We keep hearing the same thing from boiler and valve shops: they overlay the bores of header bosses and valve bodies by hand, and it's slow and cracks at every restart. I want us to build a hot-wire TIG overlay cladding machine that lays one unbroken spiral inside an upright bore. Bores run from 60 to 250 mm and up to 400 mm deep, and they're never quite round, so the arc length has to be held all the way round. Headers are 100 to 250 mm outside and weigh up to 250 kg. They have bosses on all sides that stand out up to 100 mm. We need to reach every upward boss along 1.1 m, and 150 mm either side of the centre line, in one setting. Work supports come with the machine.

It should weld at 250 A all shift and lay 2 kg of 1.2 mm wire an hour from standard 15 kg spools (EN ISO 544, 51 mm bore). The customer's power source, hot-wire source and cooler stand beside it, with a 14-pole control plug and 8 mm gas and water hoses. We get one 220 V, 16 A single-phase supply. Everything stays under a 3.5 m crane hook, and the machine weighs less than 1.5 t. People reach under the head, so it mustn't drop if the power goes or its drive fails.

Plan on 20 a year, and aim for €40,000 in parts and hours without the welding sources. We're an ordinary machine builder: milling, turning, welding, sheet work, sawing, grinding and painting in house. Foundries, gear cutters, heat treaters, moulders, extruders and printing bureaus are all within a day's drive.

**Design reasoning**

**What the bores and headers demand**

- A 60 to 250 bore with a 3 mm arc puts the electrode tip on a radius of 27 to 122.
- A 400 deep bore at 4 mm a turn takes 100 turns without a stop.
- I take 200 kg at the head and 640 kg for all that travels. Both are estimates.
- One end of a header can put its whole 250 kg, 2.45 kN, on one support.

**Who moves: work or torch**

| Choice | Alternative | Why it loses |
|---|---|---|
| Still work, turning torch | Turn the header about each boss | An end boss on a 1.1 m header sweeps a 2.2 m circle, with 250 kg off balance |
| Column behind the table | Gantry over it | Its beam stands where the crane lowers the work |
| Endless head | Head that winds back | 100 turns would wind up every hose and cable |
| Wire feeder on the head | Feeder on the column | The wire would twist once a turn |
| Powered radial slide | Torches of fixed offset | They cannot follow a bore that is out of round |

The column travels along the bed (X). It carries a lift (Z), a ram (Y), the head (C) and a radial slide (U). Strokes are 1,500, 760, 400 and 125 mm, and C is endless.

**Getting into a 60 bore**

The lance is 18 across, with the wire tube strapped beside it. The tungsten leans out so that its tip stands 27 from the lance's axis, 3 beyond the wire nozzle. The slide carries the tip from radius 22 to 147.

Lance and shank are dead. Current goes down a copper tube (6 x 3) and a copper jacket (13 x 12) inside the lance, together 21 + 20 = 41 mm². Cooling water runs between them, at 250/41 = 6 A/mm². The sleeved wire tube carries the hot-wire current.

**Everything through a turning joint**

- Welding current crosses a copper ring on two 200 A brushes. Hot-wire current crosses a brass ring.
- Laminate bushes keep the ring studs (30 − 12)/2 = 9 mm from the spindle, against ignition pulses.
- A 24-circuit slip ring carries signals and the slide motor. A three-passage union on the axis carries gas and water.
- The leads slide inside the spindle as the torch moves out, so its bore is 50. That bore, not load, sets the 80 mm taper roller bearings.

**Overhang**

At full reach the head is 970 ahead of the column's middle, so 200 kg gives 1.9 kN m.

- Y blocks: 1,900/(2 × 0.21) = 4.5 kN each from the moment, against 26.5 kN.
- Z blocks: 1,900/(2 × 0.25) = 3.8 kN each, against 38.7 kN.
- X rails, 320 apart: the front one takes 2.2 + 1.96 × 1.13/0.32 = 9.1 kN. The rear one is pulled up, so the guides must hold both ways. Profile rails do.
- Ram tube, 120 x 200 x 8: taken as running on to the head, it sags 1,962 × 865³/(3 × 210,000 × 25 × 10⁶) = 0.08 mm.

**Force at each axis**

| Axis | Needs | Has |
|---|---|---|
| X, rack | 640 kg at 1 m/s², 0.64 kN plus friction | 2.39 N m × 20 / 0.024 m, less losses: 1.75 kN |
| Z, 32 x 5 screw | about 260 kg, 2.6 kN | 3.18 × 3 × 2π/0.005 = 12 kN before losses, used to 8 |
| Y, 20 x 5 screw | about 220 kg at 1 m/s², 0.22 kN | 1.27 × 2π/0.005, less losses: 1.4 kN |
| C, gears | about 10 N m to start, plus seal and brushes | 0.64 × 40 × 5 × 0.8 = 102 N m |
| U, 12 x 4 screw | hose drag, allowed 100 N | 0.32 × 2π/0.004 × 0.8 = 400 N |

**A head that stays up**

The lift motor has a spring brake, but a belt joins it to the screw. A second spring brake therefore sits on the screw itself. Its 8 N m holds 8 × 2π/0.005 = 10 kN, about four times the load. A switch counts holes in the screw's pulley, and the brake falls in when that count and the motor's encoder disagree. The motor stands in the foot box, where it is reached from the floor.

**Holding the work**

Two vee blocks 829 apart cradle a header against an end stop. Two ball tables take work that is rolled in from the front. Their inner balls are 1,111 apart, so a header just 1.1 m long can't lie on both and goes on the vees. The 20 mm table spans 450 between cross beams at the right vee. There, 2.45 kN gives 2.45 × 258 × 192/450 = 270 N m, or 20 MPa over a 204 strip.

A header just 1.1 m long that touches the end stop runs 12 past the right vee. With that vee 40 further from the stop, the header would reach only 12 on to it and could drop off.

**Making twenty a year for €40,000**

Castings would need patterns and moulded covers would need tools, and twenty machines a year pay for neither. So the structure is sawn tube and laser-cut plate, and the plastic covers are printed.

| Pieces | Material | Process and what it asks |
|---|---|---|
| Bed, column, ram | S235 | Sawn or laser cut, welded, stress relieved; rail shoulders 3 high milled afterwards |
| Saddle, lift plate | S235 | Cut and milled |
| Cabinet, panel case, feeder case | DC01; S235 for plates from 4 thick | Laser, folded; inside radius of one thickness |
| Spindle, gears, pinions | 42CrMo4 | Turned, hobbed |
| Rack; vee blocks; bearing cartridge, hub | C45 | Toothed; milled; turned |
| Slide, torch clamp, upright | 6061 | Milled; upright laser cut |
| Current rings, torch core | Copper, brass | Turned, brazed, soldered |
| Insulators of rings, brushes and shank | Phenolic laminate | Turned or milled |
| Shank, lance | 304 | Turned, sawn |
| Feeder bezel, spool hood, sensing box | PA12 | Powder printed |

Rails, ball screws, servos, reducers, slip ring, union, wire drive and controls are bought.

**Cables and hoses**

One chain runs between the X rails and another hangs before the column for the lift. Welding cables and hoses rise to the ram in a sleeved bundle. Behind the feeder's upright the torch hoses bow out, which gives the slide its stroke.

**Assembly and service**

1. Weld and machine the bed, then fit rails, rack and saddle.
2. Bolt on the column with its Z rails, then add screw, motor and belt. The belt switch goes in last, since it stands inside the belt's loop.
3. Build ram and lift plate together on the bench. The Y block screws go in before the Z blocks cover them.
4. Build the head on the bench, dowel it to the ram, then add slide, torch, feeder, frame and panel.

The X and C drives each lift out on their own plate.

**Check against the brief**

| Target | Verdict |
|---|---|
| Bores 60 to 250 | Met: 50 to 300 |
| 400 deep | Met: the wire tube's upper bend starts 461 above the tip. The operator panel, 280 to the left of the head's axis, hangs 406 above the tip, so at full depth it clears a boss as high as the bore's mouth by 6. Hung 10 lower, it would leave a depth of about 390 there |
| 1.1 m along, 150 either side | Met: 1,285 from the stop; 184 and 216 |
| Headers 100 to 250, bosses 100 | Met between the ball tables, beside the vee blocks: a 100 header clears the vee base by 109. A boss that hangs over a ball table needs that table unbolted. Missed for a low boss that falls on a vee block: each vee has only one place, and the table needs more holes so that the vee can move along |
| 250 kg | Met on the vees: all 2.45 kN on one gives the table 20 MPa at most, against a yield of 225. Not shown on the ball tables: the end of a longer header can rest on two balls, 1.2 kN each, to be checked against the castors' rating. A header just 1.1 m long against the stop lies on the full width of both vees |
| Unbroken spiral | Met: C is endless, the lift's 760 covers the 400, and a 15 kg spool is enough for 6 mm all over a 250 bore |
| Arc length held | To be tested: arc voltage corrects the slide; the measuring path must survive ignition |
| 250 A all shift | To be tested: brushes carry 400 A; the lead in the spindle may reach 120 °C at 280 A, so its insulation is for 180 °C |
| 2 kg an hour | Feed met: 4.9 m/min is 2.6 kg/h; the deposit is to be tested |
| 15 kg spools, 14-pole plug, 8 mm hoses | Met: the 50 hub takes a 300 x 103 spool with its 51 bore, and the fittings are for 8 mm hose; the plug's socket is on the cabinet and travels with the column, so its cable needs 1.5 m of slack |
| 220 V, 16 A | Met: the motors' ratings add up to 2.45 kW, but at the axes' rated forces and full speeds they give only about 0.5; the 24 V supply and fans take 0.3, of 3.5 |
| Under 3.5 m | Met: 3.09 m with the lift up |
| Under 1.5 t | Met by estimate: 1.3 t |
| Head must not drop | Met for loss of power, which drops both brakes. To be tested for a parted belt or failed drive, since the lift sinks until the switch's count is seen to differ. Missed for the ball nut, screw and thrust bearing, which have no second path: the lift plate needs a fall catcher that grips the column's side without the screw. Its size for 260 kg, its trigger and the drop before it bites have to be worked out and tested, and it costs money and room beside the Z rails |
| €40,000 | Not costed; served by welded tube and plate, standard rails and no tooling. Parts have to be priced and hours added up before release |

Trade-offs, the first of them still open:

- The tip stops 57 above the table, because the foot box limits the lift. Work clad to its very foot can stand on a ball table, whose balls are 124 up. Work too wide for that needs 60 mm of packing, which has to be added to the supports.
- The platform and its hub are reamed together and stay a pair.

**What can still fall: the head**

The model that follows doesn't have the catcher, and that holds up its release.

design.py (build123d, millimetres) builds the pieces and their assembly, and ends with product, the parts list, where each made piece names the folder of its shop programs. Its other words: bodies: what moves as one, the first standing still; joins: how the copies of a body hold; joints: a tree, each at 0 in the pose drawn; holds_by: the pair that keeps a setting, or hand, or load; couples: gears, screws, belts and cables; cables: drawn only; order: each copy with the way it comes from, and how far; show: about six seconds of the product at work; slings: cloth or cord fast to two bodies; carries: the load of its use; yearly: how many are made in a year; spec: the ratings, loads, sizes and flows of such a product; drives: what moves each axis; tools: tool points with their payload; tolerances: datums, sizes and fits that matter, by piece. Part 1 of 8:

FILE: design.py
"""Rotating-torch hot-wire TIG cladding machine: fixture bed, travelling column (X), lift (Z), ram (Y), endless head (C) and radial slide (U)."""

import math
from collections import Counter
from types import SimpleNamespace as Sizes

from build123d import *


def grid(dx, dy, nx=2, ny=2, at=(0, 0)):
    """A centred rectangular pattern."""
    return [(at[0] + (i - (nx - 1) / 2) * dx, at[1] + (k - (ny - 1) / 2) * dy) for i in range(nx) for k in range(ny)]


def polar(r, angle):
    return (r * math.cos(math.radians(angle)), r * math.sin(math.radians(angle)))


def bolt_circle(d, count, start=0):
    return [polar(d / 2, start + 360 * k / count) for k in range(count)]


def sleeve_profile(bore, outside, length):
    """The half section (radius, height) of a plain ring."""
    return [(bore / 2, 0), (outside / 2, 0), (outside / 2, length), (bore / 2, length)]


def stepped(steps):
    """The flank of a half section, from steps of (diameter, from, to)."""
    return [(d / 2, z) for d, *ends in steps for z in ends]


# ---- Metric screws
PITCH = {3: 0.5, 4: 0.7, 5: 0.8, 6: 1, 8: 1.25, 10: 1.5, 12: 1.75, 16: 2}
CLEARANCE = {3: 3.4, 4: 4.5, 5: 5.5, 6: 6.6, 8: 9, 10: 11, 12: 13.5, 16: 17.5}
COUNTERBORE = {3: 6, 4: 8, 5: 10, 6: 11, 8: 14, 10: 18, 12: 20}
SOCKET_HEAD = {3: (5.5, 2.5), 4: (7, 3), 5: (8.5, 4), 6: (10, 5), 8: (13, 6), 10: (16, 8), 12: (18, 10), 16: (24, 14)}
CLINCH = {3: (4.2, 6.3, 1.5), 4: (5.4, 7.9, 2)}  # hole, body and height of self-clinching nuts
LEAD_IN = 0.5
EDGE_BREAK, CORNER_R = 0.4, 1  # of cut edges and corners that a hand meets
SHEET_T = 1.5
MODULE = 2
SENSOR_D, SENSOR_L = 12, 60  # M12 x 1 inductive switches
BELT_SWITCH_GAP, INDEX_GAP = 1, 2  # to the aluminium pulley and to the turning plate

# ---- Bed
BED_L, BED_D = 2200, 1370
FOOT_W, FOOT_L, FOOT_T, FOOT_H, CHEEK_T = 116, 200, 12, 52, 8
FOOT_TOE, MIDDLE_TOE, FOOT_WEB_Y, ANCHOR_Y = 82, 20, 92, 36
BEAM_W, BEAM_H, BEAM_WALL, CAP_T = 80, 120, 5, 4
FRAME_Z = FOOT_H + BEAM_H
DECK_T, TABLE_T, TABLE_X, TABLE_D = 8, 20, -365, 712
TABLE_Z = FRAME_Z + TABLE_T
CROSS_X = [(BEAM_W - BED_L) / 2, TABLE_X, 0, 530, (BED_L - BEAM_W) / 2]
STEP_W, STEP_H, STEP_WALL = 200, 80, 6
STEP_Z = FRAME_Z + STEP_H
COLUMN_X, COLUMN_Y, TRACK_GAP = -205, 1110, 320
TRACK_Y = [COLUMN_Y - TRACK_GAP / 2, COLUMN_Y + TRACK_GAP / 2]
TRAY_W, TRAY_T = TRACK_GAP - STEP_W, 8
TRAY_Z = FRAME_Z + TRAY_T
MAINS_LANE = -32
BUNDLE_CLIPS, MAINS_CLIPS = grid(300, 0, 3, 1, (570, 0)), grid(300, 0, 3, 1, (540, MAINS_LANE))
STRIP_W, X_STRIP_T = 60, 12
X_RAIL_Z = STEP_Z + X_STRIP_T
COVER_W, COVER_H, COVER_Z = 90, 35, 325
POST_L, POST_W, POST_H, BUFFER_H = 24, 82, COVER_Z - SHEET_T - X_RAIL_Z, 44
BUFFER_SPACER_L = 35  # the buffers stop an overrun while rack and rails still carry
POST_X = (BED_L - POST_L) / 2
POST_SCREWS, COVER_SCREWS = grid(0, 36, 1), grid(10, 62)
INLET_H = STEP_Z - TRAY_Z
INLET_SOCKETS, INLET_PORTS = grid(38, 0, 3, 1, (0, 48)), grid(22, 0, 3, 1, (0, 16))  # gas and water enter below the current
INLET_THREAD_L, INLET_HOOD_L, INLET_EARTH = 18, 36, (0, -9)
SOCKET_D, WELD_SOCKET_D, PORT_D, PORT_PITCH = 20, 24, 9.7, 0.907  # M20 and M24 x 1.5 sockets, G1/8 ports
DOG_L, DOG_W, DOG_H = 40, 20, 45
TIMBER_L, TIMBER_W, TIMBER_H, TIMBER_AT = 175, 30, 60, (-985, 1187)

# ---- Fixtures
STAND_X, STAND_Y, STAND_BASE_W, STAND_BASE_L, STAND_BASE_T = [-151, 1016], 10, 174, 550, 12
STAND_W, STAND_H, STAND_WALL, STAND_L, STAND_STOP_H, STAND_STOP_T = 120, 100, 6, 490, 200, 20
STAND_BOLTS, BALLS, BALL_CUP = grid(148, 240, 2, 3, (0, 280)), grid(56, 50, 2, 9, (0, 250)), 36
BALL_SEAT = 35.92
STAND_RIB_L, STAND_RIB_GAP = 32, 66
VEE_X, FIXTURE_Y, FIXTURE_L, FIXTURE_BASE_T = [-1, 828], 324, 204, 20
VEE_BASE_W, VEE_T, VEE_H, VEE_DEPTH, VEE_LAND = 118, 40, 160, 62, 12
VEE_BOLTS, VEE_SCREWS, VEE_JACKS = grid(82, 148), grid(0, 130, 1), grid(82, 60)
STOP_X, STOP_W, STOP_T, STOP_H, STOP_RIB_GAP = -280, 80, 15, 152, 100
STOP_BOLTS = grid(34, 164, at=(-8, 0))
PIPE_AT, PIPE_D, PIPE_WALL, PIPE_H = (130, 330), 108, 6, 350
PIPE_BOSSES = [(-122, 264, 58), (-65, 288, 30), (-5, 208, 30), (-25, 88, 58), (-98, 70, 30)]  # angle, height, diameter

# ---- Profile rails: size 30 for X and Z, 25 for Y, miniature 12 with long blocks for U
RAIL_30 = Sizes(w=28, h=26, waist=20.5, pitch=80, screw=8, sink=12, top=45, gap=6, block_w=60, block_l=97.4, steel_l=70, holes=grid(40, 40), thread=8, deep=10)
RAIL_25 = Sizes(w=23, h=22, waist=16.6, pitch=60, screw=6, sink=9, top=40, gap=5.5, block_w=48, block_l=84, steel_l=58, holes=grid(35, 35), thread=6, deep=8)
RAIL_12 = Sizes(w=12, h=8, waist=10, pitch=25, screw=3, sink=4.5, top=13, gap=3, block_w=27, block_l=45.4, steel_l=32.4, holes=grid(20, 20), thread=3, deep=3.5)
X_RAIL_HOLES, Z_RAIL_HOLES, Y_RAIL_HOLES, U_RAIL_HOLES = 27, 15, 14, 7
X_RAIL_L, Z_RAIL_L, Y_RAIL_L, U_RAIL_L = 2120, 1160, 820, 172
X_RANGE, Z_RANGE, Y_RANGE, U_RANGE = [-560, 940], [-700, 60], [-150, 250], [-13, 112]
OVERRUN = 10  # from the ends of the Z and Y ranges to their stop screws
SHOULDER_H, BLOCK_SEAT = 3, 2  # rails and rack lie against shoulders milled after welding, runner blocks in milled seats
BLOCK_PLAY = 1  # in the seats: the blocks of one rail lie against a flank, and those of its fellow follow

# ---- X drive
X_DRIVE_X, X_PINION_TEETH = 35, 24
RACK_Y, RACK_Z, RACK_W, RACK_TEETH, RACK_BAR_W = 1044, 300, 24, 262, 27
TOOTH_PITCH = math.pi * MODULE
RACK_L, RACK_X = RACK_TEETH * TOOTH_PITCH, X_DRIVE_X - 101.5 * TOOTH_PITCH
RACK_SCREWS = grid(130, 0, 13, 1, (RACK_L / 2, -13))
X_DRIVE_Y = RACK_Y + MODULE * X_PINION_TEETH / 2
X_PINION = Sizes(teeth=X_PINION_TEETH, face=24, hub=36, length=37, bore=20, key=6, key_top=12.8)
X_SERVO = Sizes(side=80, length=140, pilot=70, holes=bolt_circle(90, 4, 45), screw=6, shaft=19, shaft_l=35, key=0)
X_REDUCER = Sizes(d=80, length=115, pilot=60, holes=bolt_circle(70, 4, 45), screw=6, shaft=40, drop=41, side=80, sink=26, end_screw=8, washer=(8.4, 23, 4))
DRIVE_PLATE_L, DRIVE_PLATE_W, DRIVE_PLATE_T, DRIVE_PLATE_SCREWS, DRIVE_HOLE = 112, 124, 10, grid(76, 100), 97
DRIVE_CUP_WALL, DRIVE_CUP_FLOOR, DRIVE_CUP_RIM, END_TAP = 7, 8, 3, 16  # a cup lowers each reducer until all its pinion's teeth lie on the shaft
GUARD_H, GUARD_SCREWS = 50, grid(36, 0, 2, 1, (0, 52))

# ---- Saddle and column
BRIDGE_L, BRIDGE_W, BRIDGE_H, BRIDGE_Z, BRIDGE_GAP = 100, 130, 55, 277, 390
BRIDGE_DECK, BRIDGE_SLOT, BRIDGE_SLOT_Y, BRIDGE_FLOOR, BRIDGE_SINK = 44, 12, 44, 10, 5
BRIDGE_SCREWS = grid(60, 115)
SADDLE_X, SADDLE_L, SADDLE_W, SADDLE_T = -180, 490, 464, 25
SADDLE_Z = BRIDGE_Z + BRIDGE_H
BRIDGES = grid(BRIDGE_GAP, TRACK_GAP)
X_DRIVE_AT = (X_DRIVE_X - SADDLE_X, X_DRIVE_Y - COLUMN_Y)
X_SENSORS = grid(90, 0, 2, 1, (COLUMN_X - SADDLE_X, 77))
BASE_Z, BASE_T = SADDLE_Z + SADDLE_T, 20
BASE_TOOLING_HOLES = grid(160, 236, at=(COLUMN_X - SADDLE_X, 0))  # inside the column: they hold it while its underside is faced
BASE_BOLTS, BASE_DOWELS, DOWEL_D = grid(222, 370, 3), [(-110, 185), (110, -185)], 10
COLUMN_W, COLUMN_D, WALL_T, COLUMN_Z, COLUMN_TOP = 340, 300, 10, BASE_Z + BASE_T, 1780
GUIDE_TOP, GUIDE_T, HORN_W = 2090, 12, 22  # the wall that carries the lift rails rises above the box
COLUMN_H, GUIDE_H = COLUMN_TOP - COLUMN_Z, GUIDE_TOP - COLUMN_Z
COLUMN_LEFT, COLUMN_RIGHT, COLUMN_FRONT = COLUMN_X - COLUMN_W / 2, COLUMN_X + COLUMN_W / 2, COLUMN_Y - COLUMN_D / 2
RIB_Z, RIB_WINDOW = [880, 1250, 1650], (240, 200)
GUSSET_L, GUSSET_H = 55, 75
CAP_WAY_X = -130  # way for the upper limit switch's lead
HAND_HOLE, HAND_HOLE_D, SPARE_HOLES = (62, 1055), 72, grid(85, 24, at=(114, 985))
SERVICE_HOLES, SERVICE_HOLE_D = [(0, 140), (70, 710)], 110  # in the back, at the limit switches
CABLE_WAY = (70, 110)
TRAVEL_WAY_AT, CABINET_WAY_AT, BOX_WAY_AT, LIFT_WAY_Z = (0, 77), (-50, 325), (30, 110), 1488
Z_STRIP_T, Z_STRIP_Z, Z_STRIP_L, Z_RAIL_GAP, Z_RAIL_MID = 22, 400, 1690, 200, 1505
Z_RAIL_X = COLUMN_RIGHT + Z_STRIP_T
BOX_X, BOX_L, BOX_Z, BOX_H = -30, 216, 410, 434
BOX_W = Z_RAIL_GAP + STRIP_W + 2 * SHEET_T
BOX_SCREW_X, BOX_SCREW_Z, LID_T = -23, [432, 824], 2
BELLOWS_Z, PLEATS, PLEAT_DEPTH, BELLOWS_X = BOX_Z + BOX_H + LID_T, 22, 11, 44
BELLOWS_SCREWS = grid(0, 200, 1, 2, (49.5, 0))
BUNDLE_AT, BUNDLE_HOLE = (130, 85), 56

# ---- Cable chains
LINK_PITCH, LINK_H, CHAIN_W, CHAIN_SIDE, CHAIN_END, CHAIN_BAR = 65, 56, 92, 7, 68, 4
X_CHAIN_RUN = [(-451, 454), (-516, 452), (-580, 447), (-645, 441), (-709, 435), (-773, 428), (-838, 418), (-894, 384)]
X_CHAIN_FLOOR = [(-872, 213)] + [(-808 + LINK_PITCH * k, TRAY_Z + LINK_H / 2) for k in range(9)]
X_CHAIN_LOOP = [(-922, 326), (-916, 261), X_CHAIN_FLOOR[0]]
CHAIN_SCREW, CHAIN_SCREW_GAP, LOCK_PIN_D = 50, 62, 20
PEDESTAL_L, PEDESTAL_H = 44, X_CHAIN_RUN[0][1] - LINK_H / 2 - COLUMN_Z
PEDESTAL_X = X_CHAIN_RUN[0][0] + CHAIN_SCREW
Z_CHAIN_X, Z_CHAIN_R, Z_LOOP_Z, Z_FIXED_LINKS, Z_MOVING_LINKS = -250, 105, 1263, 1, 12
Z_CHAIN_Y = COLUMN_FRONT - LINK_H / 2 - Z_CHAIN_R
Z_CHAIN_FIXED = Z_LOOP_Z + Z_FIXED_LINKS * LINK_PITCH + CHAIN_SCREW
ARM_Z, ARM_Y, ARM_L = Z_LOOP_Z + Z_MOVING_LINKS * LINK_PITCH + CHAIN_SCREW, Z_CHAIN_Y - Z_CHAIN_R + LINK_H / 2, 355
ARM_WALL, ARM_PLATE_X, ARM_PLATE_SCREWS = 5, -20, grid(0, 22, 1, 2, (-15, 0))

# ---- Lift and ram
RAM_Z, LIFT_W, LIFT_H, LIFT_T, Z_BLOCK_GAP = 1810, 300, 360, 25, 250
LIFT_X, Z_BLOCK_SINK, Y_BLOCK_SINK = Z_RAIL_X + RAIL_30.top - BLOCK_SEAT, 12, 10
LIFT_FACE = LIFT_X + LIFT_T
Y_RAIL_GAP, Y_BLOCK_GAP, Y_STRIP_W, Y_STRIP_T, Y_RAIL_MID = 140, 210, 36, 12, 1070
RAM_W, RAM_H, RAM_WALL, RAM_Y, RAM_L, RAM_END_T = 120, 200, 8, 620, 868, 12
MOTOR_PLATE_SCREWS = grid(44, 50, at=(8, 0))
RAM_LEFT = LIFT_FACE - BLOCK_SEAT + RAIL_25.top + Y_STRIP_T
RAM_X = RAM_LEFT + RAM_W / 2
RAM_CLIPS, RAM_WAY_D, RAM_WAY_Y, RAM_END_WAY = [(150, 850), (200, 800)], 32, 740, (20, 65)
BRACKET_T, BRACKET_SCREWS = 10, grid(60, 26, at=(-10, 152))
Z_SCREW = Sizes(d=32, lead=5, length=1250, nut_at=970, journal=25, journal_l=65, thread_l=18, thread_pitch=1.5, end=20, end_l=30, key=6, tail_l=21, groove=(23.9, 1.3),
                nut_d=50, nut_l=40, flange=80, flange_t=12, flat=62, nut_holes=[polar(32.5, a) for a in (0, 45, 135, 180, 225, 315)], nut_screw=8,
                bearing=52, bearing_w=15, race=33.6, relief=44, floor=12, rise=33, reach=32, top=35, width=120, bolt=12, bolt_gap=92, sink=15, tail_housing=26, tail_bore=51.97,
                cap_t=8, cap_holes=grid(50, 50), cap_screw=5, bracket_w=110, bracket_holes=grid(92, 20), lock=(38, 12), brake_l=40)
Y_SCREW = Sizes(d=20, lead=5, length=640, nut_at=290, journal=15, journal_l=40, thread_l=12, thread_pitch=1, end=12, end_l=20, key=0, tail_l=14, groove=(14.3, 1.1),
                nut_d=36, nut_l=40, flange=58, flange_t=10, flat=44, nut_holes=[polar(23.5, a) for a in (0, 45, 135, 180, 225, 315)], nut_screw=6,
                bearing=32, bearing_w=9, race=20.4, relief=27, floor=8, rise=25, reach=25, top=22, width=80, bolt=8, bolt_gap=60, sink=10, tail_housing=20, tail_bore=31.98,
                cap_t=5, cap_holes=grid(32, 32), cap_screw=4, bracket_w=84, bracket_holes=grid(68, 20), lock=(25, 8), brake_l=0)
U_SCREW = Sizes(d=12, lead=4, nut_d=24, nut_l=30, flange=40, flange_t=10, flat=30, nut_holes=bolt_circle(32, 4, 45), nut_screw=4, end=8, tail_bore=15.99)
TAIL_FLOAT = 0.5  # each way, for the screws' warming
HOUSING_SEAT, HOUSING_SEAT_R, HOUSING_PLAY = 1, 6, 2  # the screws' housings stand in seats that are milled after welding, the datum of the rail strips
CAP_SPIGOT, CAP_GAP = 2, 0.3  # a thrust cap's spigot clamps the outer rings before its flange can seat
Z_BRAKE = Sizes(d=102, h=42, holes=bolt_circle(90, 3, 90), screw=5, hub=32, hub_z=7, hub_l=22, disc=76)  # size 08 spring-applied brake
BRAKE_PLATE_Z, BRAKE_PLATE_W, BRAKE_PLATE_T = Z_SCREW.length + (Z_SCREW.bearing_w + Z_SCREW.tail_housing) / 2, 110, 10
Z_SCREW_X, Z_SCREW_Z, Y_SCREW_Y = COLUMN_RIGHT + Z_SCREW.rise, 820, 1420
Z_SENSORS = [(42, RAM_Z + Z_RANGE[0] - 20), (42, RAM_Z + Z_RANGE[1] + 20)]
Y_SENSORS = [(COLUMN_Y - Y_RANGE[1] - 20, 32), (COLUMN_Y - Y_RANGE[0] + 20, 32)]
Z_STOPS = [(-46, RAM_Z + end + math.copysign(Z_SCREW.nut_l / 2 + OVERRUN + SOCKET_HEAD[Z_SCREW.bolt][0] / 2, end)) for end in Z_RANGE]
Y_STOPS = [(COLUMN_Y - end - math.copysign(Y_SCREW.nut_l / 2 + OVERRUN + SOCKET_HEAD[Y_SCREW.bolt][0] / 2, end), -35) for end in Y_RANGE]
Z_SERVO = Sizes(side=80, length=190, pilot=70, holes=bolt_circle(90, 4, 45), screw=6, shaft=19, shaft_l=40, key=6)
Y_SERVO = Sizes(side=60, length=118, pilot=50, holes=bolt_circle(70, 4, 45), screw=5, shaft=14, shaft_l=30, key=0)
MOTOR_FLANGE_T = 8
SHELF_Z, SHELF_L, SHELF_W, BELT_Z, BELT_W, BELT_CENTRES = 697, 210, 200, 728, 15, 124
Z_MOTOR_Z, Z_PLATE_L, Z_PLATE_W, Z_PLATE_T, Z_PLATE_SCREWS = SHELF_Z + WALL_T, 84, 126, 10, grid(56, 104)
BELT_SLACK, BELT_TAKE_UP, JACK_SCREWS, JACK_BAR_T, JACK_BAR_H = 5, 2, grid(82, 0, 2, 1), 6, 15  # the motor plate slides in to take the belt, and two screws draw it out
PULLEY_HOLES_D, PULLEY_HOLE = 76, 20  # the belt switch counts six holes in the screw's pulley
PULLEY_WINDOW, PULLEY_WINDOW_Z, PULLEY_HOOD_D = (124, 50), BELT_Z + 7, 21  # the belt has room to slide on from below
SCREW_PULLEY_TEETH, MOTOR_PULLEY_TEETH, BELT_PITCH = 72, 24, 5  # HTD 5M
COUPLING_Y, COUPLING_L = 1463, 36

# ---- Cabinet
CABINET_X, CABINET_Y, CABINET_Z, CABINET_W, CABINET_H, CABINET_D, DOOR_D, DOOR_GAP = -387, 1180, 1221, 500, 896, 244, 17, 2
CABINET_SPACER = COLUMN_LEFT - CABINET_X
CABINET_BOLTS = grid(220, 780, at=(CABINET_Y - COLUMN_Y, 0))
CABINET_PORTS, CABINET_PORT_D, CABINET_PORT_SCREWS = [(-89, 118), (-158, 133)], 28, grid(30, 30)
CHASSIS_W, CHASSIS_H, CHASSIS_T, TAB_T = 440, 830, 4, 3
CONDUIT_AT = (20, 105)
COOLER_W, COOLER_H, COOLER_D, COOLER_UP = 260, 462, 68, 193
COOLER_SCREWS, COOLER_VENTS = grid(230, 430), grid(0, 240, 1)
CABINET_HINGES, LOCK_AT, LOCK_D, LOCK_GRIP, TONGUE_T, GASKET_T = [-300, 300], (212, 0), 19, 22, 4, 3
OPENING_W, OPENING_H, GASKET_SQUEEZE = 465, 861, 1
LIP_H = DOOR_GAP + DOOR_D - SHEET_T - GASKET_T + GASKET_SQUEEZE
HINGE_W, HINGE_T, HINGE_PIN_H = 16, 3, 4
CABINET_HINGE = Sizes(h=60, screw=4, holes=grid(0, 40, 1, 2, (9, 0)), opens=161)
FEEDER_HINGE = Sizes(h=30, screw=3, holes=grid(0, 18, 1, 2, (9, 0)), opens=170)
# Control gear: width, height, depth and places on the mounting plate
DRIVE = Sizes(w=55, h=160, d=165, at=grid(75, 0, 5, 1, (0, 270)))
PLC = Sizes(w=200, h=90, d=80, at=[(-90, 50)])
SUPPLY = Sizes(w=60, h=120, d=110, at=[(70, 50)])
SAFETY_RELAY = Sizes(w=30, h=100, d=110, at=[(150, 50)])
BREAKER = Sizes(w=40, h=85, d=75, at=[(150, -150)])
FILTER = Sizes(w=70, h=110, d=55, at=[(50, -150)])
CONTACTOR = Sizes(w=50, h=85, d=90, at=[(-60, -150)])
TERMINALS = Sizes(w=300, h=50, d=45, at=[(0, -300)])
DUCT_L, DUCT_W, DUCT_AT = 400, 30, [(0, 150), (0, -55)]

# ---- Rotary housing
HEAD_X, HEAD_Y, HEAD_ANGLE = 105, 290, 18
HOUSING_W, HOUSING_H, HOUSING_Z, HOUSING_T, HOUSING_SIDE, HOUSING_FRONT, HOUSING_BACK = 260, 100, 1733, 12, 20, -128, 290
HOUSING_TOP, HOUSING_MID = HOUSING_Z + HOUSING_H, HOUSING_Z + HOUSING_H / 2
FLANGE_H, FLANGE_T, FLANGE_WAY = 224, 20, (62, -40)
FLANGE_BOLTS, FLANGE_DOWELS = grid(114, 190, 3), grid(0, 190, 1, 2, (-57, 0))
ROOF_SPLIT, ROOF_SCREWS, C_PLATE_SCREWS = 150, grid(240, 210), grid(240, 100, at=(0, 220))
FRONT_SCREWS = grid(248, HOUSING_H - HOUSING_T)
TAPER = Sizes(bore=80, outside=140, width=28.25, cup=22)  # 30216
LOWER_BEARING_Z, UPPER_BEARING_TOP = 1716, 1780
CARTRIDGE_Z, CARTRIDGE_D, SEAL_COVER_T = 1715, 170, 14
CARTRIDGE_SCREWS = bolt_circle(190, 6, 30)
CARTRIDGE_PROFILE = [(69.97, 0), (105, 0), (105, 18), (84.92, 18), (84.92, 61), (69.97, 61), (69.97, 36.75), (63, 36.75), (63, 29.25), (69.97, 29.25)]
SEAL_COVER_PROFILE = [(52, 0), (105, 0), (105, SEAL_COVER_T), (60, SEAL_COVER_T), (60, 2), (52, 2)]  # seat for a 100 x 120 x 12 lip seal
SPINDLE_Z, SPINDLE_L, SPINDLE_BORE, SPINDLE_D, SPINDLE_THREAD = 1690, 455, 50, 76, (109, 129)
SPINDLE_PROFILE = [(25, -5), (29.97, -5), (29.97, 0), (50, 0), (50, 26), (40.015, 26), (40.015, 54), (39.985, 55), (39.985, 129), (37.97, 129), (37.97, SPINDLE_L), (25, SPINDLE_L)]
SPINDLE_FOOT_SCREWS, SPINDLE_TOP_SCREWS = bolt_circle(80, 6), bolt_circle(63, 6)
GEAR_Z, GEAR_FACE, IDLER_TEETH = 1783, 20, 40
RING_GEAR = Sizes(teeth=100, face=GEAR_FACE, hub=100, length=23, bore=80, key=10, key_top=43.3)
C_PINION = Sizes(teeth=20, face=GEAR_FACE, hub=28, length=32, bore=14, key=5, key_top=9.3)
KEY_L, KEY_H, KEY_SEAT, KEY_Z = 20, 8, 35, 1791.5
IDLER_Y = MODULE * (RING_GEAR.teeth + IDLER_TEETH) / 2
C_DRIVE_Y = IDLER_Y + MODULE * (IDLER_TEETH + C_PINION.teeth) / 2
IDLER_BORE, IDLER_FLANGE_T, IDLER_POST_SCREWS = 26, 10, bolt_circle(52, 4, 45)
IDLER_POST_PROFILE = [(0, -6), (9.98, -6), (9.98, 0), (35, 0), (35, IDLER_FLANGE_T), (16, IDLER_FLANGE_T), (16, 38), (9.97, 38), (9.97, 58.3), (0, 58.3)]
C_SERVO = Sizes(**{**vars(Y_SERVO), "length": 98})
C_REDUCER = Sizes(d=60, length=95, pilot=40, holes=bolt_circle(52, 4, 45), screw=5, shaft=35, drop=36, side=60, sink=14, end_screw=5, washer=(6.4, 17, 3))
INDEX_AT = (85, 112)

# ---- Current collector and slip ring
SLEEVE_Z, SLEEVE_D, RING_D = 1836, 110, 162
WELD_RING_Z, WELD_RING_H, SPACER_H, WIRE_RING_H = 1872, 32, 24, 24
WIRE_RING_Z = WELD_RING_Z + WELD_RING_H + SPACER_H
SLEEVE_PROFILE = [(38, -17), (44, -17), (44, 0), (77, 0), (77, 36), (54.95, 36), (54.95, 140), (38, 140)]  # its neck stands on the spindle's shoulder
STUDS, STUD_BUSH_D = [(180, WELD_RING_Z + WELD_RING_H / 2), (0, WIRE_RING_Z + WIRE_RING_H / 2)], 30  # the bush keeps the ignition pulses 9 from the spindle
# A screw from outside draws terminal, hollow copper stud and ring together; the stud keys the ring and the sleeve to the spindle
STUD_D, STUD_SEAT, TERMINAL_R, TERMINAL_TAP, STUD_SINK, STUD_SCREW_L = 12, 57, 22, 12, 9, 60
STUD_PROFILE = sleeve_profile(CLEARANCE[6], STUD_D - 0.1, STUD_SEAT - TERMINAL_R)
STUD_BUSH_PROFILE = sleeve_profile(STUD_D, STUD_BUSH_D - 0.1, 30)
BRUSH_W, BRUSH_H, BRUSH_L, PIGTAIL_AT = 40, 22, 28, (-12.5, 5)
HOLDER_R, HOLDER_L, HOLDER_W, HOLDER_H, HOLDER_POCKET = 86, 48, 68, 32, 36
HOLDER_SCREWS, TERMINAL_BOLTS = grid(0, 54, 1, 2, (104, 0)), grid(52, 0, 2, 1)
BRUSH_POST_R, BRUSH_POST_L, BRUSH_POST_W, BRUSH_POST_FOOT = 92, 36, 100, 12
BRUSH_POST_SCREWS = grid(0, 85, 1, 2, (110, 0))
BRUSHES = [(225, STUDS[0][1]), (315, STUDS[0][1]), (45, STUDS[1][1]), (135, STUDS[1][1])]
SPRING_SEAT = 4
BRUSH_SPRING = Sizes(wire=1.2, outside=14, coils=4, free=26, fitted=HOLDER_R + HOLDER_POCKET + SPRING_SEAT - RING_D / 2 - BRUSH_L)
DRUM_Z, DRUM_D, DRUM_H, DRUM_LID_T, COLLAR_D, STAY_R = 1978, 203, 130, 12, 122, 116
STAY_PROFILE = [(0, -10), (4, -10), (4, -2.5), (3.1, -2.5), (3.1, 0), (6, 0), (6, 165), (0, 165)]
HUB_Z, PLATFORM_Z, PLATFORM_T = 2124, 2157, 10
HUB_PROFILE = [(38, 0), (61, 0), (61, 21), (76, 21), (76, 33), (24, 33), (24, 21), (38, 21)]
PLATFORM_SCREWS, PLATFORM_DOWELS, PLATFORM_DOWEL_D = bolt_circle(102, 6, 30), bolt_circle(136, 2), 6
CABLE_BUSH_PROFILE = [(25, -6), (29.9, -6), (29.9, 0), (33, 0), (33, 2), (29, 2), (27, 1), (25, -1)]  # flared mouths for the sliding leads

# ---- Platform, feeder and spool, in the frame that turns with the head
PLATFORM_OUTLINE = [(-102, 155), (-102, 0), (-45, -85), (45, -85), (205, 50), (205, 155)]
FEEDER_CORD_CLAMP = (-48, 10)
UPRIGHT_Z, UPRIGHT_Y, UPRIGHT_W, UPRIGHT_H, UPRIGHT_T = PLATFORM_Z + PLATFORM_T, 76, 250, 705, 12
FEEDER_X, FEEDER_W, FEEDER_FRONT, FEEDER_TOP, FEEDER_SEAM = 80, 220, -168, 2505, 2318
FEEDER_BASE_T, FEEDER_BASE_Z, FEEDER_BASE_H = 5, 2250, 462
FEEDER_BACK, FEEDER_LEFT, DOOR_Y = UPRIGHT_Y - FEEDER_BASE_T, FEEDER_X - FEEDER_W / 2, -134
SEAM_CURVE = [(DOOR_Y, 0), (-72, -35), (0, -46)]
UPRIGHT_FOOT_SCREWS, UPRIGHT_RIB_X, UPRIGHT_RIB_L, UPRIGHT_RIB_H = [-115, 25, 110], [-10, 60], 62, 300
UPRIGHT_RIB_SCREWS, UPRIGHT_RIB_TOE = [60, 240], 42
FEEDER_SCREWS, BEZEL_SCREWS = grid(180, 340, at=(0, 250)), grid(120, 0, 2, 1, (0, 11))
CASE_SCREW_GAP, CASE_SCREW_X, CASE_SCREW_Z = 150, 88, [2330, 2492]
FEEDER_HINGES, LATCH_AT, LATCH_TRAVEL, PAWL_DEPTH = [2362, 2462], (40, 2388), 6, 10.5
PARTITION_X, PARTITION_T, PARTITION_Z, FEEDER_END_T = 70, 5, 2345, 3
WIRE_AT, WIRE_DRIVE_Z, ROLL_D, ROLL_GAP, FEED_GEAR_X = (45, 30), 2422, 30, 44, 41.5
WIRE_DRIVE_SCREWS = [(x, y) for x in (-28, 62) for y in (-45, 45)]
WIRE_DRIVE_W, WIRE_DRIVE_H, WIRE_DRIVE_MID = 108, 116, 18
INSULATOR_T, MOTOR_WAY_D, SHOULDER_WASHER_D, SHOULDER_WASHER_T = 2, 58, 7, 1.5  # the wire drive is live with the wire, and stands insulated
FACIA_AT, FACIA_TILT, FACIA_W, FACIA_H, FACIA_SCREWS, FACIA_KNOBS = (-110, -72), 30, 160, 80, grid(148, 68), grid(56, 0, 2, 1, (0, -16))
SPOOL_X, SPOOL_Y, SPOOL_Z, SPOOL_D, SPOOL_W, SPOOL_RIBS, COIL_D = 0, -90, 2678, 250, 100, 24, 222
HUB_SEAT, HUB_THREAD, HUB_L = 15, 100, 132  # hub, hood and stand also take the S300 spool of EN ISO 544, 300 x 103
HOOD_X, HOOD_D, HOOD_L, HOOD_T, STAND_T = SPOOL_X + SPOOL_W + HUB_SEAT, 316, 66, 3, 6
HOOD_SCREWS, HOOD_LUG_ANGLE = bolt_circle(110, 3, 0), -7
UNION_ARM_Z, UNION_ARM_T, UNION_D, UNION_SPLIT = UPRIGHT_Z + UPRIGHT_H, 10, 60, 2916
UNION_SCREWS, UNION_ARM_SCREWS = bolt_circle(42, 4, 45), grid(20, 0, 2, 1, (0, UPRIGHT_Y + UPRIGHT_T / 2))
UNION_INLETS, UNION_OUTLETS = [(180, 2948), (0, 2958), (0, 2982)], [(180, 2902), (270, 2902), (0, 2902)]
CLEAT_W, CLEAT_H, CLEAT_T = 36, 22, 12

# ---- Radial slide and torch, in the frame that turns with the head
TURN_PLATE_T = 12
TURN_PLATE_OUTLINE = [(-62, 118), (-62, -46), (-42, -66), (42, -66), (145, 10), (170, 50), (170, 118)]
SLIDE_X, SLIDE_L, SLIDE_Z, SLIDE_H, SLIDE_WALL, SLIDE_END_T = 87.5, 175, 1616, 92, 5, 8
SLIDE_FRONT, SLIDE_LIP, SLIDE_FLOOR, SLIDE_BACK, U_SCREW_Y, U_RAIL_GAP = 50, 76, 105, 117, 76, 53
SLIDE_SCREWS = grid(66, 0, 3, 1, (SLIDE_X, 111))
SLIDE_END_SCREWS, SLIDE_COVER_SCREWS = grid(0, 72, 1, 2, (35, 0)), grid(SLIDE_L + SLIDE_END_T, 80)
U_SERVO = Sizes(side=54, length=62, pilot=40, holes=grid(42, 42), screw=4, shaft=U_SCREW.d, shaft_l=SLIDE_L + SLIDE_END_T, key=0)
KNOB_X, U_TAIL_L = 190, 33
U_STOP_AT, U_STOP_L, U_OVERRUN = (-8, 35), 16, 1  # the nut block meets a stop screw before its runner blocks leave the rails
NUT_BLOCK_X, NUT_BLOCK_SCREWS = 38, grid(16, 13, at=(0, -63))
CARRIER_X, CARRIER_W, CARRIER_Y, CARRIER_T, CARRIER_H = 35, 102, 36, 10, 138
CARRIER_SPARES = grid(0, 40, 1, 2, (38, 88))
TORCH_X, CLAMP_Z, CLAMP_W, CLAMP_H, CLAMP_CAP, CLAMP_BORE, CLAMP_GAP, CLAMP_LIP = 8, 1522, 80, 48, 30, 44, 1, 3
CLAMP_SCREWS, CLAMP_BACK_SCREWS = grid(62, 28), grid(0, 24, 1)
SHANK_Z, SHANK_D, SHANK_L, SHANK_BORE = 1488, 38, 143, 34
LANCE_Z, LANCE_D, LANCE_WALL, LANCE_SOCKET, LANCE_BUSH_H = 1015, 18, 1.5, 40, 12
LANCE_TOP, LANCE_BORE = SHANK_Z + LANCE_SOCKET, LANCE_D - 2 * LANCE_WALL
SEAT_PLAY = 0.1  # of brazed, soldered and bonded seats
CLAMP_SLEEVE_PROFILE = sleeve_profile(SHANK_D + SEAT_PLAY, CLAMP_BORE, CLAMP_H + 2 * CLAMP_LIP)
SHANK_PROFILE = stepped([(SHANK_D, 0, SHANK_L), (SHANK_BORE, SHANK_L, LANCE_SOCKET), (LANCE_D + SEAT_PLAY, LANCE_SOCKET, 0)])
LANCE_BUSH_PROFILE = sleeve_profile(LANCE_BORE, LANCE_D, LANCE_BUSH_H)
# Shank and lance are dead. The live core lies in a PTFE sleeve and in the cap: gas goes down the current tube, water goes down
# inside the divider and comes back inside the jacket, and tube and jacket share the current
JACKET_D, JACKET_WALL, DIVIDER_D, DIVIDER_WALL, CORE_D, CORE_WALL, SHRINK_T = 13, 0.5, 10, 0.5, 6, 1.5, 0.9
TORCH_HEAD_Z, HEAD_JACKET_SEAT, HEAD_WATER, HEAD_CORE_SEAT, HEAD_GAS, WATER_TURN = LANCE_Z - LANCE_BUSH_H, 5, 22, 27, 34, 3
TORCH_HEAD_BORES = [(JACKET_D + SEAT_PLAY, 0, -HEAD_JACKET_SEAT), (JACKET_D - 2 * JACKET_WALL, -HEAD_JACKET_SEAT, -HEAD_WATER),
                    (CORE_D + SEAT_PLAY, -HEAD_WATER, -HEAD_CORE_SEAT), (CORE_D - 2 * CORE_WALL, -HEAD_CORE_SEAT, -HEAD_GAS)]
TORCH_HEAD_PROFILE = [(0, -48), (6, -48), (8.5, -44), (8.5, 0), *stepped(TORCH_HEAD_BORES), (0, -HEAD_GAS)]
# The leads end deep in the cap, so that they bend over its flared mouth as the slide runs out
TORCH_CAP_T, TORCH_CAP_BORE, TORCH_CAP_FLARE = 9, 28, 3
TORCH_CAP_PROFILE = [(TORCH_CAP_BORE / 2, LANCE_SOCKET - SHANK_L), *stepped([(SHANK_BORE - SEAT_PLAY, LANCE_SOCKET - SHANK_L, 0), (SHANK_D, 0, TORCH_CAP_T)]),
                     (TORCH_CAP_BORE / 2 + TORCH_CAP_FLARE, TORCH_CAP_T), (TORCH_CAP_BORE / 2, 0)]
MANIFOLD_Z, MANIFOLD_D, MANIFOLD_L = LANCE_TOP + LANCE_BUSH_H, TORCH_CAP_BORE - SEAT_PLAY, 54
JACKET_SEAT, RETURN_TOP, DIVIDER_SEAT, SUPPLY_TOP, CORE_SEAT, PLENUM_TOP, PLENUM_D = 8, 18, 24, 32, 38, 44, 5
MANIFOLD_BORES = [(JACKET_D + SEAT_PLAY, 0, JACKET_SEAT), (JACKET_D - 2 * JACKET_WALL, JACKET_SEAT, RETURN_TOP), (DIVIDER_D + SEAT_PLAY, RETURN_TOP, DIVIDER_SEAT),
                  (DIVIDER_D - 2 * DIVIDER_WALL, DIVIDER_SEAT, SUPPLY_TOP), (CORE_D + SEAT_PLAY, SUPPLY_TOP, CORE_SEAT), (PLENUM_D, CORE_SEAT, PLENUM_TOP)]
MANIFOLD_PORTS = [(0, -9.5, 14), (0, 9.5, 28), (4, 0, 41)]  # water out, water in and gas: place, and the height that each is drilled down to
NIPPLE_THREAD, NIPPLE_TAP, NIPPLE_H, FERRULE_X, FERRULE_TAP, PLUG_D, PLUG_L, PLUG_R = 5, 7, 15, -7, 10, 4, 2, 11.8
PORT_DRILL = NIPPLE_THREAD - PITCH[NIPPLE_THREAD]
CUP_Z, CUP_TILT, CUP_SEAT, CUP_SEAT_D, COLLET_THREAD, COLLET_DEPTH = 968, 125, 5, 14, 8, 9
CUP_GASKET_T, CUP_END, TUNGSTEN_D, TUNGSTEN_ROOT, TUNGSTEN_TIP = 4, 24, 4, 13, 33  # the tip leads all else on the lance by 3
# The hot-wire current goes down the sleeved copper tube; a liner keeps it from the wire as far as the nozzle, 20 before the pool
WIRE_TUBE_D, WIRE_TUBE_WALL, WIRE_SLEEVE_D, WIRE_LINER_BORE = 8, 2, 10, 2
WIRE_TUBE_X, WIRE_TUBE_Z, WIRE_TUBE_L, WIRE_TUBE_R, WIRE_TUBE_BEND, WIRE_TUBE_TOP, WIRE_TUBE_BARE = (LANCE_D + WIRE_SLEEVE_D) / 2, 999, 411, 100, 20, 30, 18
WIRE_TOE_R, WIRE_TOE_BEND, WIRE_TOE_L, NOZZLE_L = 25, 20, 8, 12  # the toe aims the wire past the cup, 2.5 clear of the tungsten
WIRE_TUBE_TAP, WIRE_TUBE_STUB, WIRE_TERMINAL_L = 7, 5, 40
NOZZLE_PROFILE = [(0.7, -WIRE_TUBE_STUB), *stepped([(5, -WIRE_TUBE_STUB, 0), (6, 0, 7)]), (1.5, NOZZLE_L), (0.7, NOZZLE_L)]
WIRE_TERMINAL_PROFILE = stepped([(5, -WIRE_TUBE_STUB, 0), (9, 0, 16), (14, 16, 26), (11, 26, WIRE_TERMINAL_L), (WIRE_LINER_BORE, WIRE_TERMINAL_L, -WIRE_TUBE_STUB)])
BAND_Z, BAND_H, BAND_T = [1062, 1208, 1393], 7.6, 1.2  # cable ties; the wire tube slides in them to set its aim

# ---- Overhead frame, panel and arc voltage box
TUBE, TUBE_WALL, MAST_X, MAST_Z, MAST_TOP = 50, 3, -282, 1745, 3007
PAD, PAD_T, PAD_SCREWS = 100, 10, grid(78, 50)
HOSE_SADDLE_Z = [2100, 2480, 2860]  # behind the mast
PAD_X = HEAD_X - HOUSING_W / 2
TOP_W, TOP_T, TOP_L, REACH_L, REACH_NOSE = 70, 8, 345, 218, 28
REACH_SCREWS = grid(90, 44, at=(-128, 0))
UNION_FLOAT = 1  # the stator rides on its rotor; two screw heads in wide holes only keep it from turning
UNION_TOP, UNION_PEGS = MAST_TOP + TOP_T - UNION_FLOAT, UNION_SCREWS[::2]
KNEE_OUTLINE = [(8, 10), (258, 10), (258, 99), (117, 99), (102, 114), (102, 217), (62, 253), (8, 253)]
PANEL_X, PANEL_Y, PANEL_Z, PANEL_W, PANEL_H, PANEL_D, PANEL_T = -357, 127, 1543, 365, 376, 196, 2
FACE_W, FACE_H, FACE_SCREWS = 336, 350, grid(320, 334)
PANEL_ROOF_T = 6
HANGER_X, HANGER_L, HANGER_SCREWS, PANEL_WAY = -255, 60, grid(44, 34), (140, 160)
SCREEN_AT, SCREEN_W, SCREEN_H, SCREEN_CUTOUT = (-53, 50), 200, 146, (192, 138)
BUTTON_HOLE = 22.3  # 22 mm pilot devices
BUTTON_X, BUTTON_Y = [-131 + 51 * k for k in range(6)], [84, 7, -77, -128]
BUTTONS = [(x, y) for y in BUTTON_Y[:2] for x in BUTTON_X[4:]] + [(x, y) for y in BUTTON_Y[2:] for x in BUTTON_X]
SENSE_Y, SENSE_Z, SENSE_W, SENSE_H, SENSE_D = 298, 1772, 96, 76, 57
SENSE_SCREWS, VALVE_SCREWS = grid(84, 40, at=(0, 8)), grid(0, 30, 1, 2, (-20, 0))
BOARD_PLUGS = [(-22, 12), (-7, 12), (7, 12), (21, 12)]  # torch, work, valve, PLC
SENSE_POST_AT, SENSE_POST_D, SENSE_POST_H = (-90, 28), 20, 14
BOARD_W, BOARD_H, BOARD_T, BOARD_UP, BOARD_SCREWS, STANDOFF_L = 66, 48, 1.6, 6, grid(58, 40), 8


# ---- Faces: each is a place whose z points the way that its name says
def up(x=0, y=0, z=0):
    return Location((x, y, z))


def down(x=0, y=0, z=0):
    return Plane((x, y, z), (1, 0, 0), (0, 0, -1)).location


def front(x=0, y=0, z=0):
    return Plane((x, y, z), (1, 0, 0), (0, -1, 0)).location


def back(x=0, y=0, z=0):
    return Plane((x, y, z), (-1, 0, 0), (0, 1, 0)).location


def right(x=0, y=0, z=0):
    return Plane((x, y, z), (0, 1, 0), (1, 0, 0)).location


def left(x=0, y=0, z=0):
    return Plane((x, y, z), (0, -1, 0), (-1, 0, 0)).location


def radial(angle, r, z):
    return Rot(0, 0, angle) * right(r, 0, z)


def on(faces, points, z=0):
    """The places of a pattern on one face, or on each of several."""
    return [face * Pos(x, y, z) for face in (faces if isinstance(faces, list) else [faces]) for x, y in points]


# ---- Features of the part that is being built
LOW, HIGH = (Align.CENTER, Align.CENTER, Align.MIN), (Align.CENTER, Align.CENTER, Align.MAX)
CUT = Mode.SUBTRACT


def block(x0, x1, y0, y1, z0, z1, mode=Mode.ADD):
    with Locations(((x0 + x1) / 2, (y0 + y1) / 2, (z0 + z1) / 2)):
        Box(abs(x1 - x0), abs(y1 - y0), abs(z1 - z0), mode=mode)


def pad(w, h, t, place=Location(), r=0, mode=Mode.ADD):
    """A rectangle, with corners of radius r, extruded from a face."""
    with BuildSketch(Plane(place)) as outline:
        RectangleRounded(w, h, r) if r else Rectangle(w, h)
    extrude(outline.sketch, t, dir=Plane(place).z_dir, mode=mode)


def prism(points, t, place=Location(), mode=Mode.ADD):
    with BuildSketch(Plane(place)) as outline:
        Polygon(*points, align=None)
    extrude(outline.sketch, t, dir=Plane(place).z_dir, mode=mode)


def hexagon(flats, t, place=Location(), mode=Mode.ADD):
    prism(bolt_circle(flats / math.cos(math.pi / 6), 6), t, place, mode)


def boss(places, d, h):
    with Locations(places):
        Cylinder(d / 2, h, align=LOW)


def holes(places, d, depth):
    with Locations(places):
        Cylinder(d / 2, depth, align=HIGH, mode=CUT)


def clearance(places, m, depth):
    holes(places, CLEARANCE[m], depth)


def counterbored(places, m, depth, sink):
    clearance(places, m, depth)
    holes(places, COUNTERBORE[m], sink)


def tapped_through(places, m, depth):
    holes(places, m, depth)


def clinch_holes(places, m, depth):
    holes(places, CLINCH[m][0], depth)


def tapped(places, m, depth):
    """Blind threads, drilled three pitches deeper."""
    holes(places, m, depth)
    holes(places, m - PITCH[m], depth + 3 * PITCH[m])


def chamfered(profile, size=LEAD_IN):
    """An anticlockwise half section with a lead-in on each square outside corner."""
    points = []
    for a, b, c in zip(profile[-1:] + profile, profile, profile[1:] + profile[:1]):
        before, after = (Vector(b) - Vector(a)).normalized(), (Vector(c) - Vector(b)).normalized()
        if size and b[0] > 0 and before.cross(after).Z > 0.99:
            points += [(b[0] - size * before.X, b[1] - size * before.Y), (b[0] + size * after.X, b[1] + size * after.Y)]
        else:
            points.append(b)
    return points

def turned(profile, lead_in=LEAD_IN):
    with BuildSketch(Plane.XZ) as section:
        Polygon(*chamfered(profile, lead_in), align=None)
    revolve(section.sketch.faces(), Axis.Z)


def outline_edges(part):
    """The outlines of a piece's lowest and highest faces."""
    levels = part.faces().filter_by(Plane.XY).group_by(Axis.Z)
    return [[edge for face in levels[k] for edge in face.outer_wire().edges()] for k in (0, -1)]


def round_corners(part, r=CORNER_R):
    fillet([edge for edge in part.edges().filter_by(Axis.Z) if not edge.is_interior], r)


def break_outline(part):
    """Both faces of a cut plate."""
    low, high = outline_edges(part)
    chamfer(low + high, EDGE_BREAK)


def break_rims(part):
    """The top of a plate, or the free ends of a folded sheet's flanges."""
    chamfer(outline_edges(part)[1], EDGE_BREAK)


def box_tube(w, h, wall, length):
    with BuildSketch() as section:
        RectangleRounded(w, h, 1.5 * wall)
        RectangleRounded(w - 2 * wall, h - 2 * wall, 0.5 * wall, mode=CUT)
    extrude(section.sketch, length)


def folded(outside, t, length, plane=Plane.XZ):
    """Sheet folded along an anticlockwise outside line, with an inside radius of one thickness."""
    line = [Vector(p) for p in outside]
    normals = [Vector(0, 0, 1).cross(b - a).normalized() for a, b in zip(line, line[1:])]
    inside = [p + (m + n) * (t / (1 + m.dot(n))) for p, m, n in zip(line, normals[:1] + normals, normals + normals[-1:])]
    with BuildSketch(plane) as section:
        Polygon(*line, *inside[::-1], align=None)
        for corners, r in ((line, 2 * t), (inside, t)):
            fillet([v for v in section.vertices() if any((Vector(v) - p).length < 0.01 for p in corners[1:-1])], r)
    extrude(section.sketch, length / 2, both=True)


def channel(w, depth):
    return [(-w / 2, depth), (-w / 2, 0), (w / 2, 0), (w / 2, depth)]


BACKLASH = 0.1


def gear_teeth(teeth, face):
    """Cuts involute gaps of 20 degrees; a tooth points along +x."""
    pitch_r, angle = MODULE * teeth / 2, math.radians(20)
    base_r, root_r, out_r = pitch_r * math.cos(angle), pitch_r - 1.25 * MODULE, pitch_r + 1.1 * MODULE

    def flank(r, side):
        roll = math.acos(min(base_r / r, 1))
        half_tooth = (TOOTH_PITCH / 2 - BACKLASH) / (2 * pitch_r) + math.tan(angle) - angle - math.tan(roll) + roll
        return polar(r, side * (180 / teeth - math.degrees(half_tooth)))

    start_r = max(base_r, root_r)
    with BuildSketch() as gap:
        with BuildLine():
            for side in (1, -1):
                ThreePointArc(flank(start_r, side), flank(pitch_r, side), flank(out_r, side))
                if start_r > root_r:
                    Line(flank(root_r, side), flank(start_r, side))
            Line(flank(root_r, 1), flank(root_r, -1))
            Line(flank(out_r, 1), flank(out_r, -1))
        make_face()
    extrude([gap.face().rotate(Axis.Z, (k + 0.5) * 360 / teeth) for k in range(teeth)], face, dir=(0, 0, 1), mode=CUT)


def rail_holes(rail, count, at=(0, 0)):
    return grid(rail.pitch, 0, count, 1, at)


def rail_shoulder(rail, length, strip_w, place):
    """The datum that a rail is pushed against while its screws are tightened."""
    pad(length, (strip_w - rail.w) / 2, SHOULDER_H, place * up(0, (strip_w + rail.w) / 4))


def shifted(points, offsets):
    return [(x + dx, y + dy) for dx, dy in offsets for x, y in points]


# ---- Bed
def make_foot_sole():
    with BuildPart() as part:
        pad(FOOT_W, FOOT_L, FOOT_T, up(0, FOOT_L / 2), 2)
        clearance(up(0, ANCHOR_Y, FOOT_T), 16, FOOT_T)  # M16 floor anchor
    return part.part


def make_foot_cheek():
    with BuildPart() as part:
        prism([(6, 0), (FOOT_L - 6, 0), (FOOT_L - 6, FOOT_H - FOOT_T), (FOOT_TOE - 20, FOOT_H - FOOT_T), (6, 6)], CHEEK_T)
    return part.part


def make_foot_web():
    with BuildPart() as part:
        pad(FOOT_W - 2 * CHEEK_T, FOOT_H - FOOT_T, CHEEK_T)
    return part.part


def make_bed_beam():
    with BuildPart() as part:
        box_tube(BEAM_W, BEAM_H, BEAM_WALL, BED_L - 2 * CAP_T)
        holes(front(0, -BEAM_H / 2, 300), 6, BEAM_WALL)  # vent
    return part.part


def make_cross_beam():
    with BuildPart() as part:
        box_tube(BEAM_W, BEAM_H, BEAM_WALL, BED_D - 2 * BEAM_W)
        holes(front(0, -BEAM_H / 2, 300), 6, BEAM_WALL)  # vent
    return part.part


def make_beam_cap():
    with BuildPart() as part:
        pad(BEAM_W, BEAM_H, CAP_T, r=1.5 * BEAM_WALL)
    return part.part


def make_step_beam():
    with BuildPart() as part:
        box_tube(STEP_W, STEP_H, STEP_WALL, BED_L - 2 * CAP_T)
        holes(front(0, -STEP_H / 2, 300), 6, STEP_WALL)  # vent
    return part.part


def make_step_cap():
    with BuildPart() as part:
        pad(STEP_W, STEP_H, CAP_T, r=1.5 * STEP_WALL)
    return part.part


def make_deck():
    with BuildPart() as part:
        rear = TRACK_Y[0] - STEP_W / 2
        prism([(-BED_L / 2, 0), (TABLE_X, 0), (TABLE_X, TABLE_D), (BED_L / 2, TABLE_D), (BED_L / 2, rear), (-BED_L / 2, rear)], DECK_T)
        round_corners(part)
        break_outline(part)
    return part.part


def make_table():
    with BuildPart() as part:
        block(TABLE_X, BED_L / 2, 0, TABLE_D, 0, TABLE_T)
        round_corners(part)
        break_outline(part)
        tapped_through(on([up(x, STAND_Y, TABLE_T) for x in STAND_X], STAND_BOLTS), 12, TABLE_T)
        tapped_through(on([up(x, FIXTURE_Y, TABLE_T) for x in VEE_X], VEE_BOLTS), 12, TABLE_T)
        tapped_through(on(up(STOP_X, FIXTURE_Y, TABLE_T), STOP_BOLTS), 12, TABLE_T)
    return part.part


def make_chain_tray():
    with BuildPart() as part:
        pad(BED_L, TRAY_W, TRAY_T, r=CORNER_R)
        break_outline(part)
        tapped_through(on(up(X_CHAIN_FLOOR[-1][0] + CHAIN_SCREW, 0, TRAY_T), grid(0, CHAIN_SCREW_GAP, 1)), 5, TRAY_T)
        tapped_through(on(up(z=TRAY_T), BUNDLE_CLIPS + MAINS_CLIPS), 8, TRAY_T)
    return part.part


def make_inlet_plate():
    with BuildPart() as part:
        pad(TRAY_W, INLET_H, TRAY_T, up(0, INLET_H / 2))
        tapped_through(on(up(z=TRAY_T), INLET_SOCKETS[::2]), SOCKET_D, TRAY_T)
        tapped_through(up(*INLET_SOCKETS[1], TRAY_T), WELD_SOCKET_D, TRAY_T)
        tapped_through(on(up(z=TRAY_T), INLET_PORTS), PORT_D, TRAY_T)
    return part.part


def make_x_rail_strip():
    with BuildPart() as part:
        pad(BED_L, STRIP_W, X_STRIP_T)
        rail_shoulder(RAIL_30, X_RAIL_L, STRIP_W, up(z=X_STRIP_T))
        tapped_through(on(up(z=X_STRIP_T), rail_holes(RAIL_30, X_RAIL_HOLES) + shifted(POST_SCREWS, grid(2 * POST_X, 0, 2, 1))), 8, X_STRIP_T)
    return part.part


def make_rack_bar():
    with BuildPart() as part:
        block(0, RACK_L, -RACK_BAR_W, 0, 0, RACK_Z - STEP_Z)
        block(0, RACK_L, -RACK_BAR_W, MODULE - RACK_W, 0, RACK_Z - STEP_Z + SHOULDER_H)
        tapped(on(up(z=RACK_Z - STEP_Z), RACK_SCREWS), 6, 12)
    return part.part


def make_limit_dog():
    with BuildPart() as part:
        pad(DOG_L, DOG_W, DOG_H)
    return part.part


def make_rack():
    with BuildPart() as part:
        slope, half, root = math.tan(math.radians(20)), (TOOTH_PITCH / 2 + BACKLASH) / 2, -1.25 * MODULE
        gap = [(side * (half + slope * y), y) for side, y in ((-1, MODULE), (-1, root), (1, root), (1, MODULE))]
        teeth = shifted(gap, grid(TOOTH_PITCH, 0, RACK_TEETH, 1, (RACK_L / 2, 0)))
        prism([(0, MODULE - RACK_W), (0, MODULE), *teeth, (RACK_L, MODULE), (RACK_L, MODULE - RACK_W)], RACK_W)
        counterbored(on(up(z=RACK_W), RACK_SCREWS), 6, RACK_W, 7)
    return part.part


def make_cover_post():
    with BuildPart() as part:
        pad(POST_L, POST_W, POST_H)
        counterbored(on(up(z=POST_H), POST_SCREWS), 8, POST_H, POST_H - 50)
        tapped(on(up(z=POST_H), COVER_SCREWS), 4, 9)
        tapped(left(-POST_L / 2, 0, BUFFER_H), 6, 12)
    return part.part
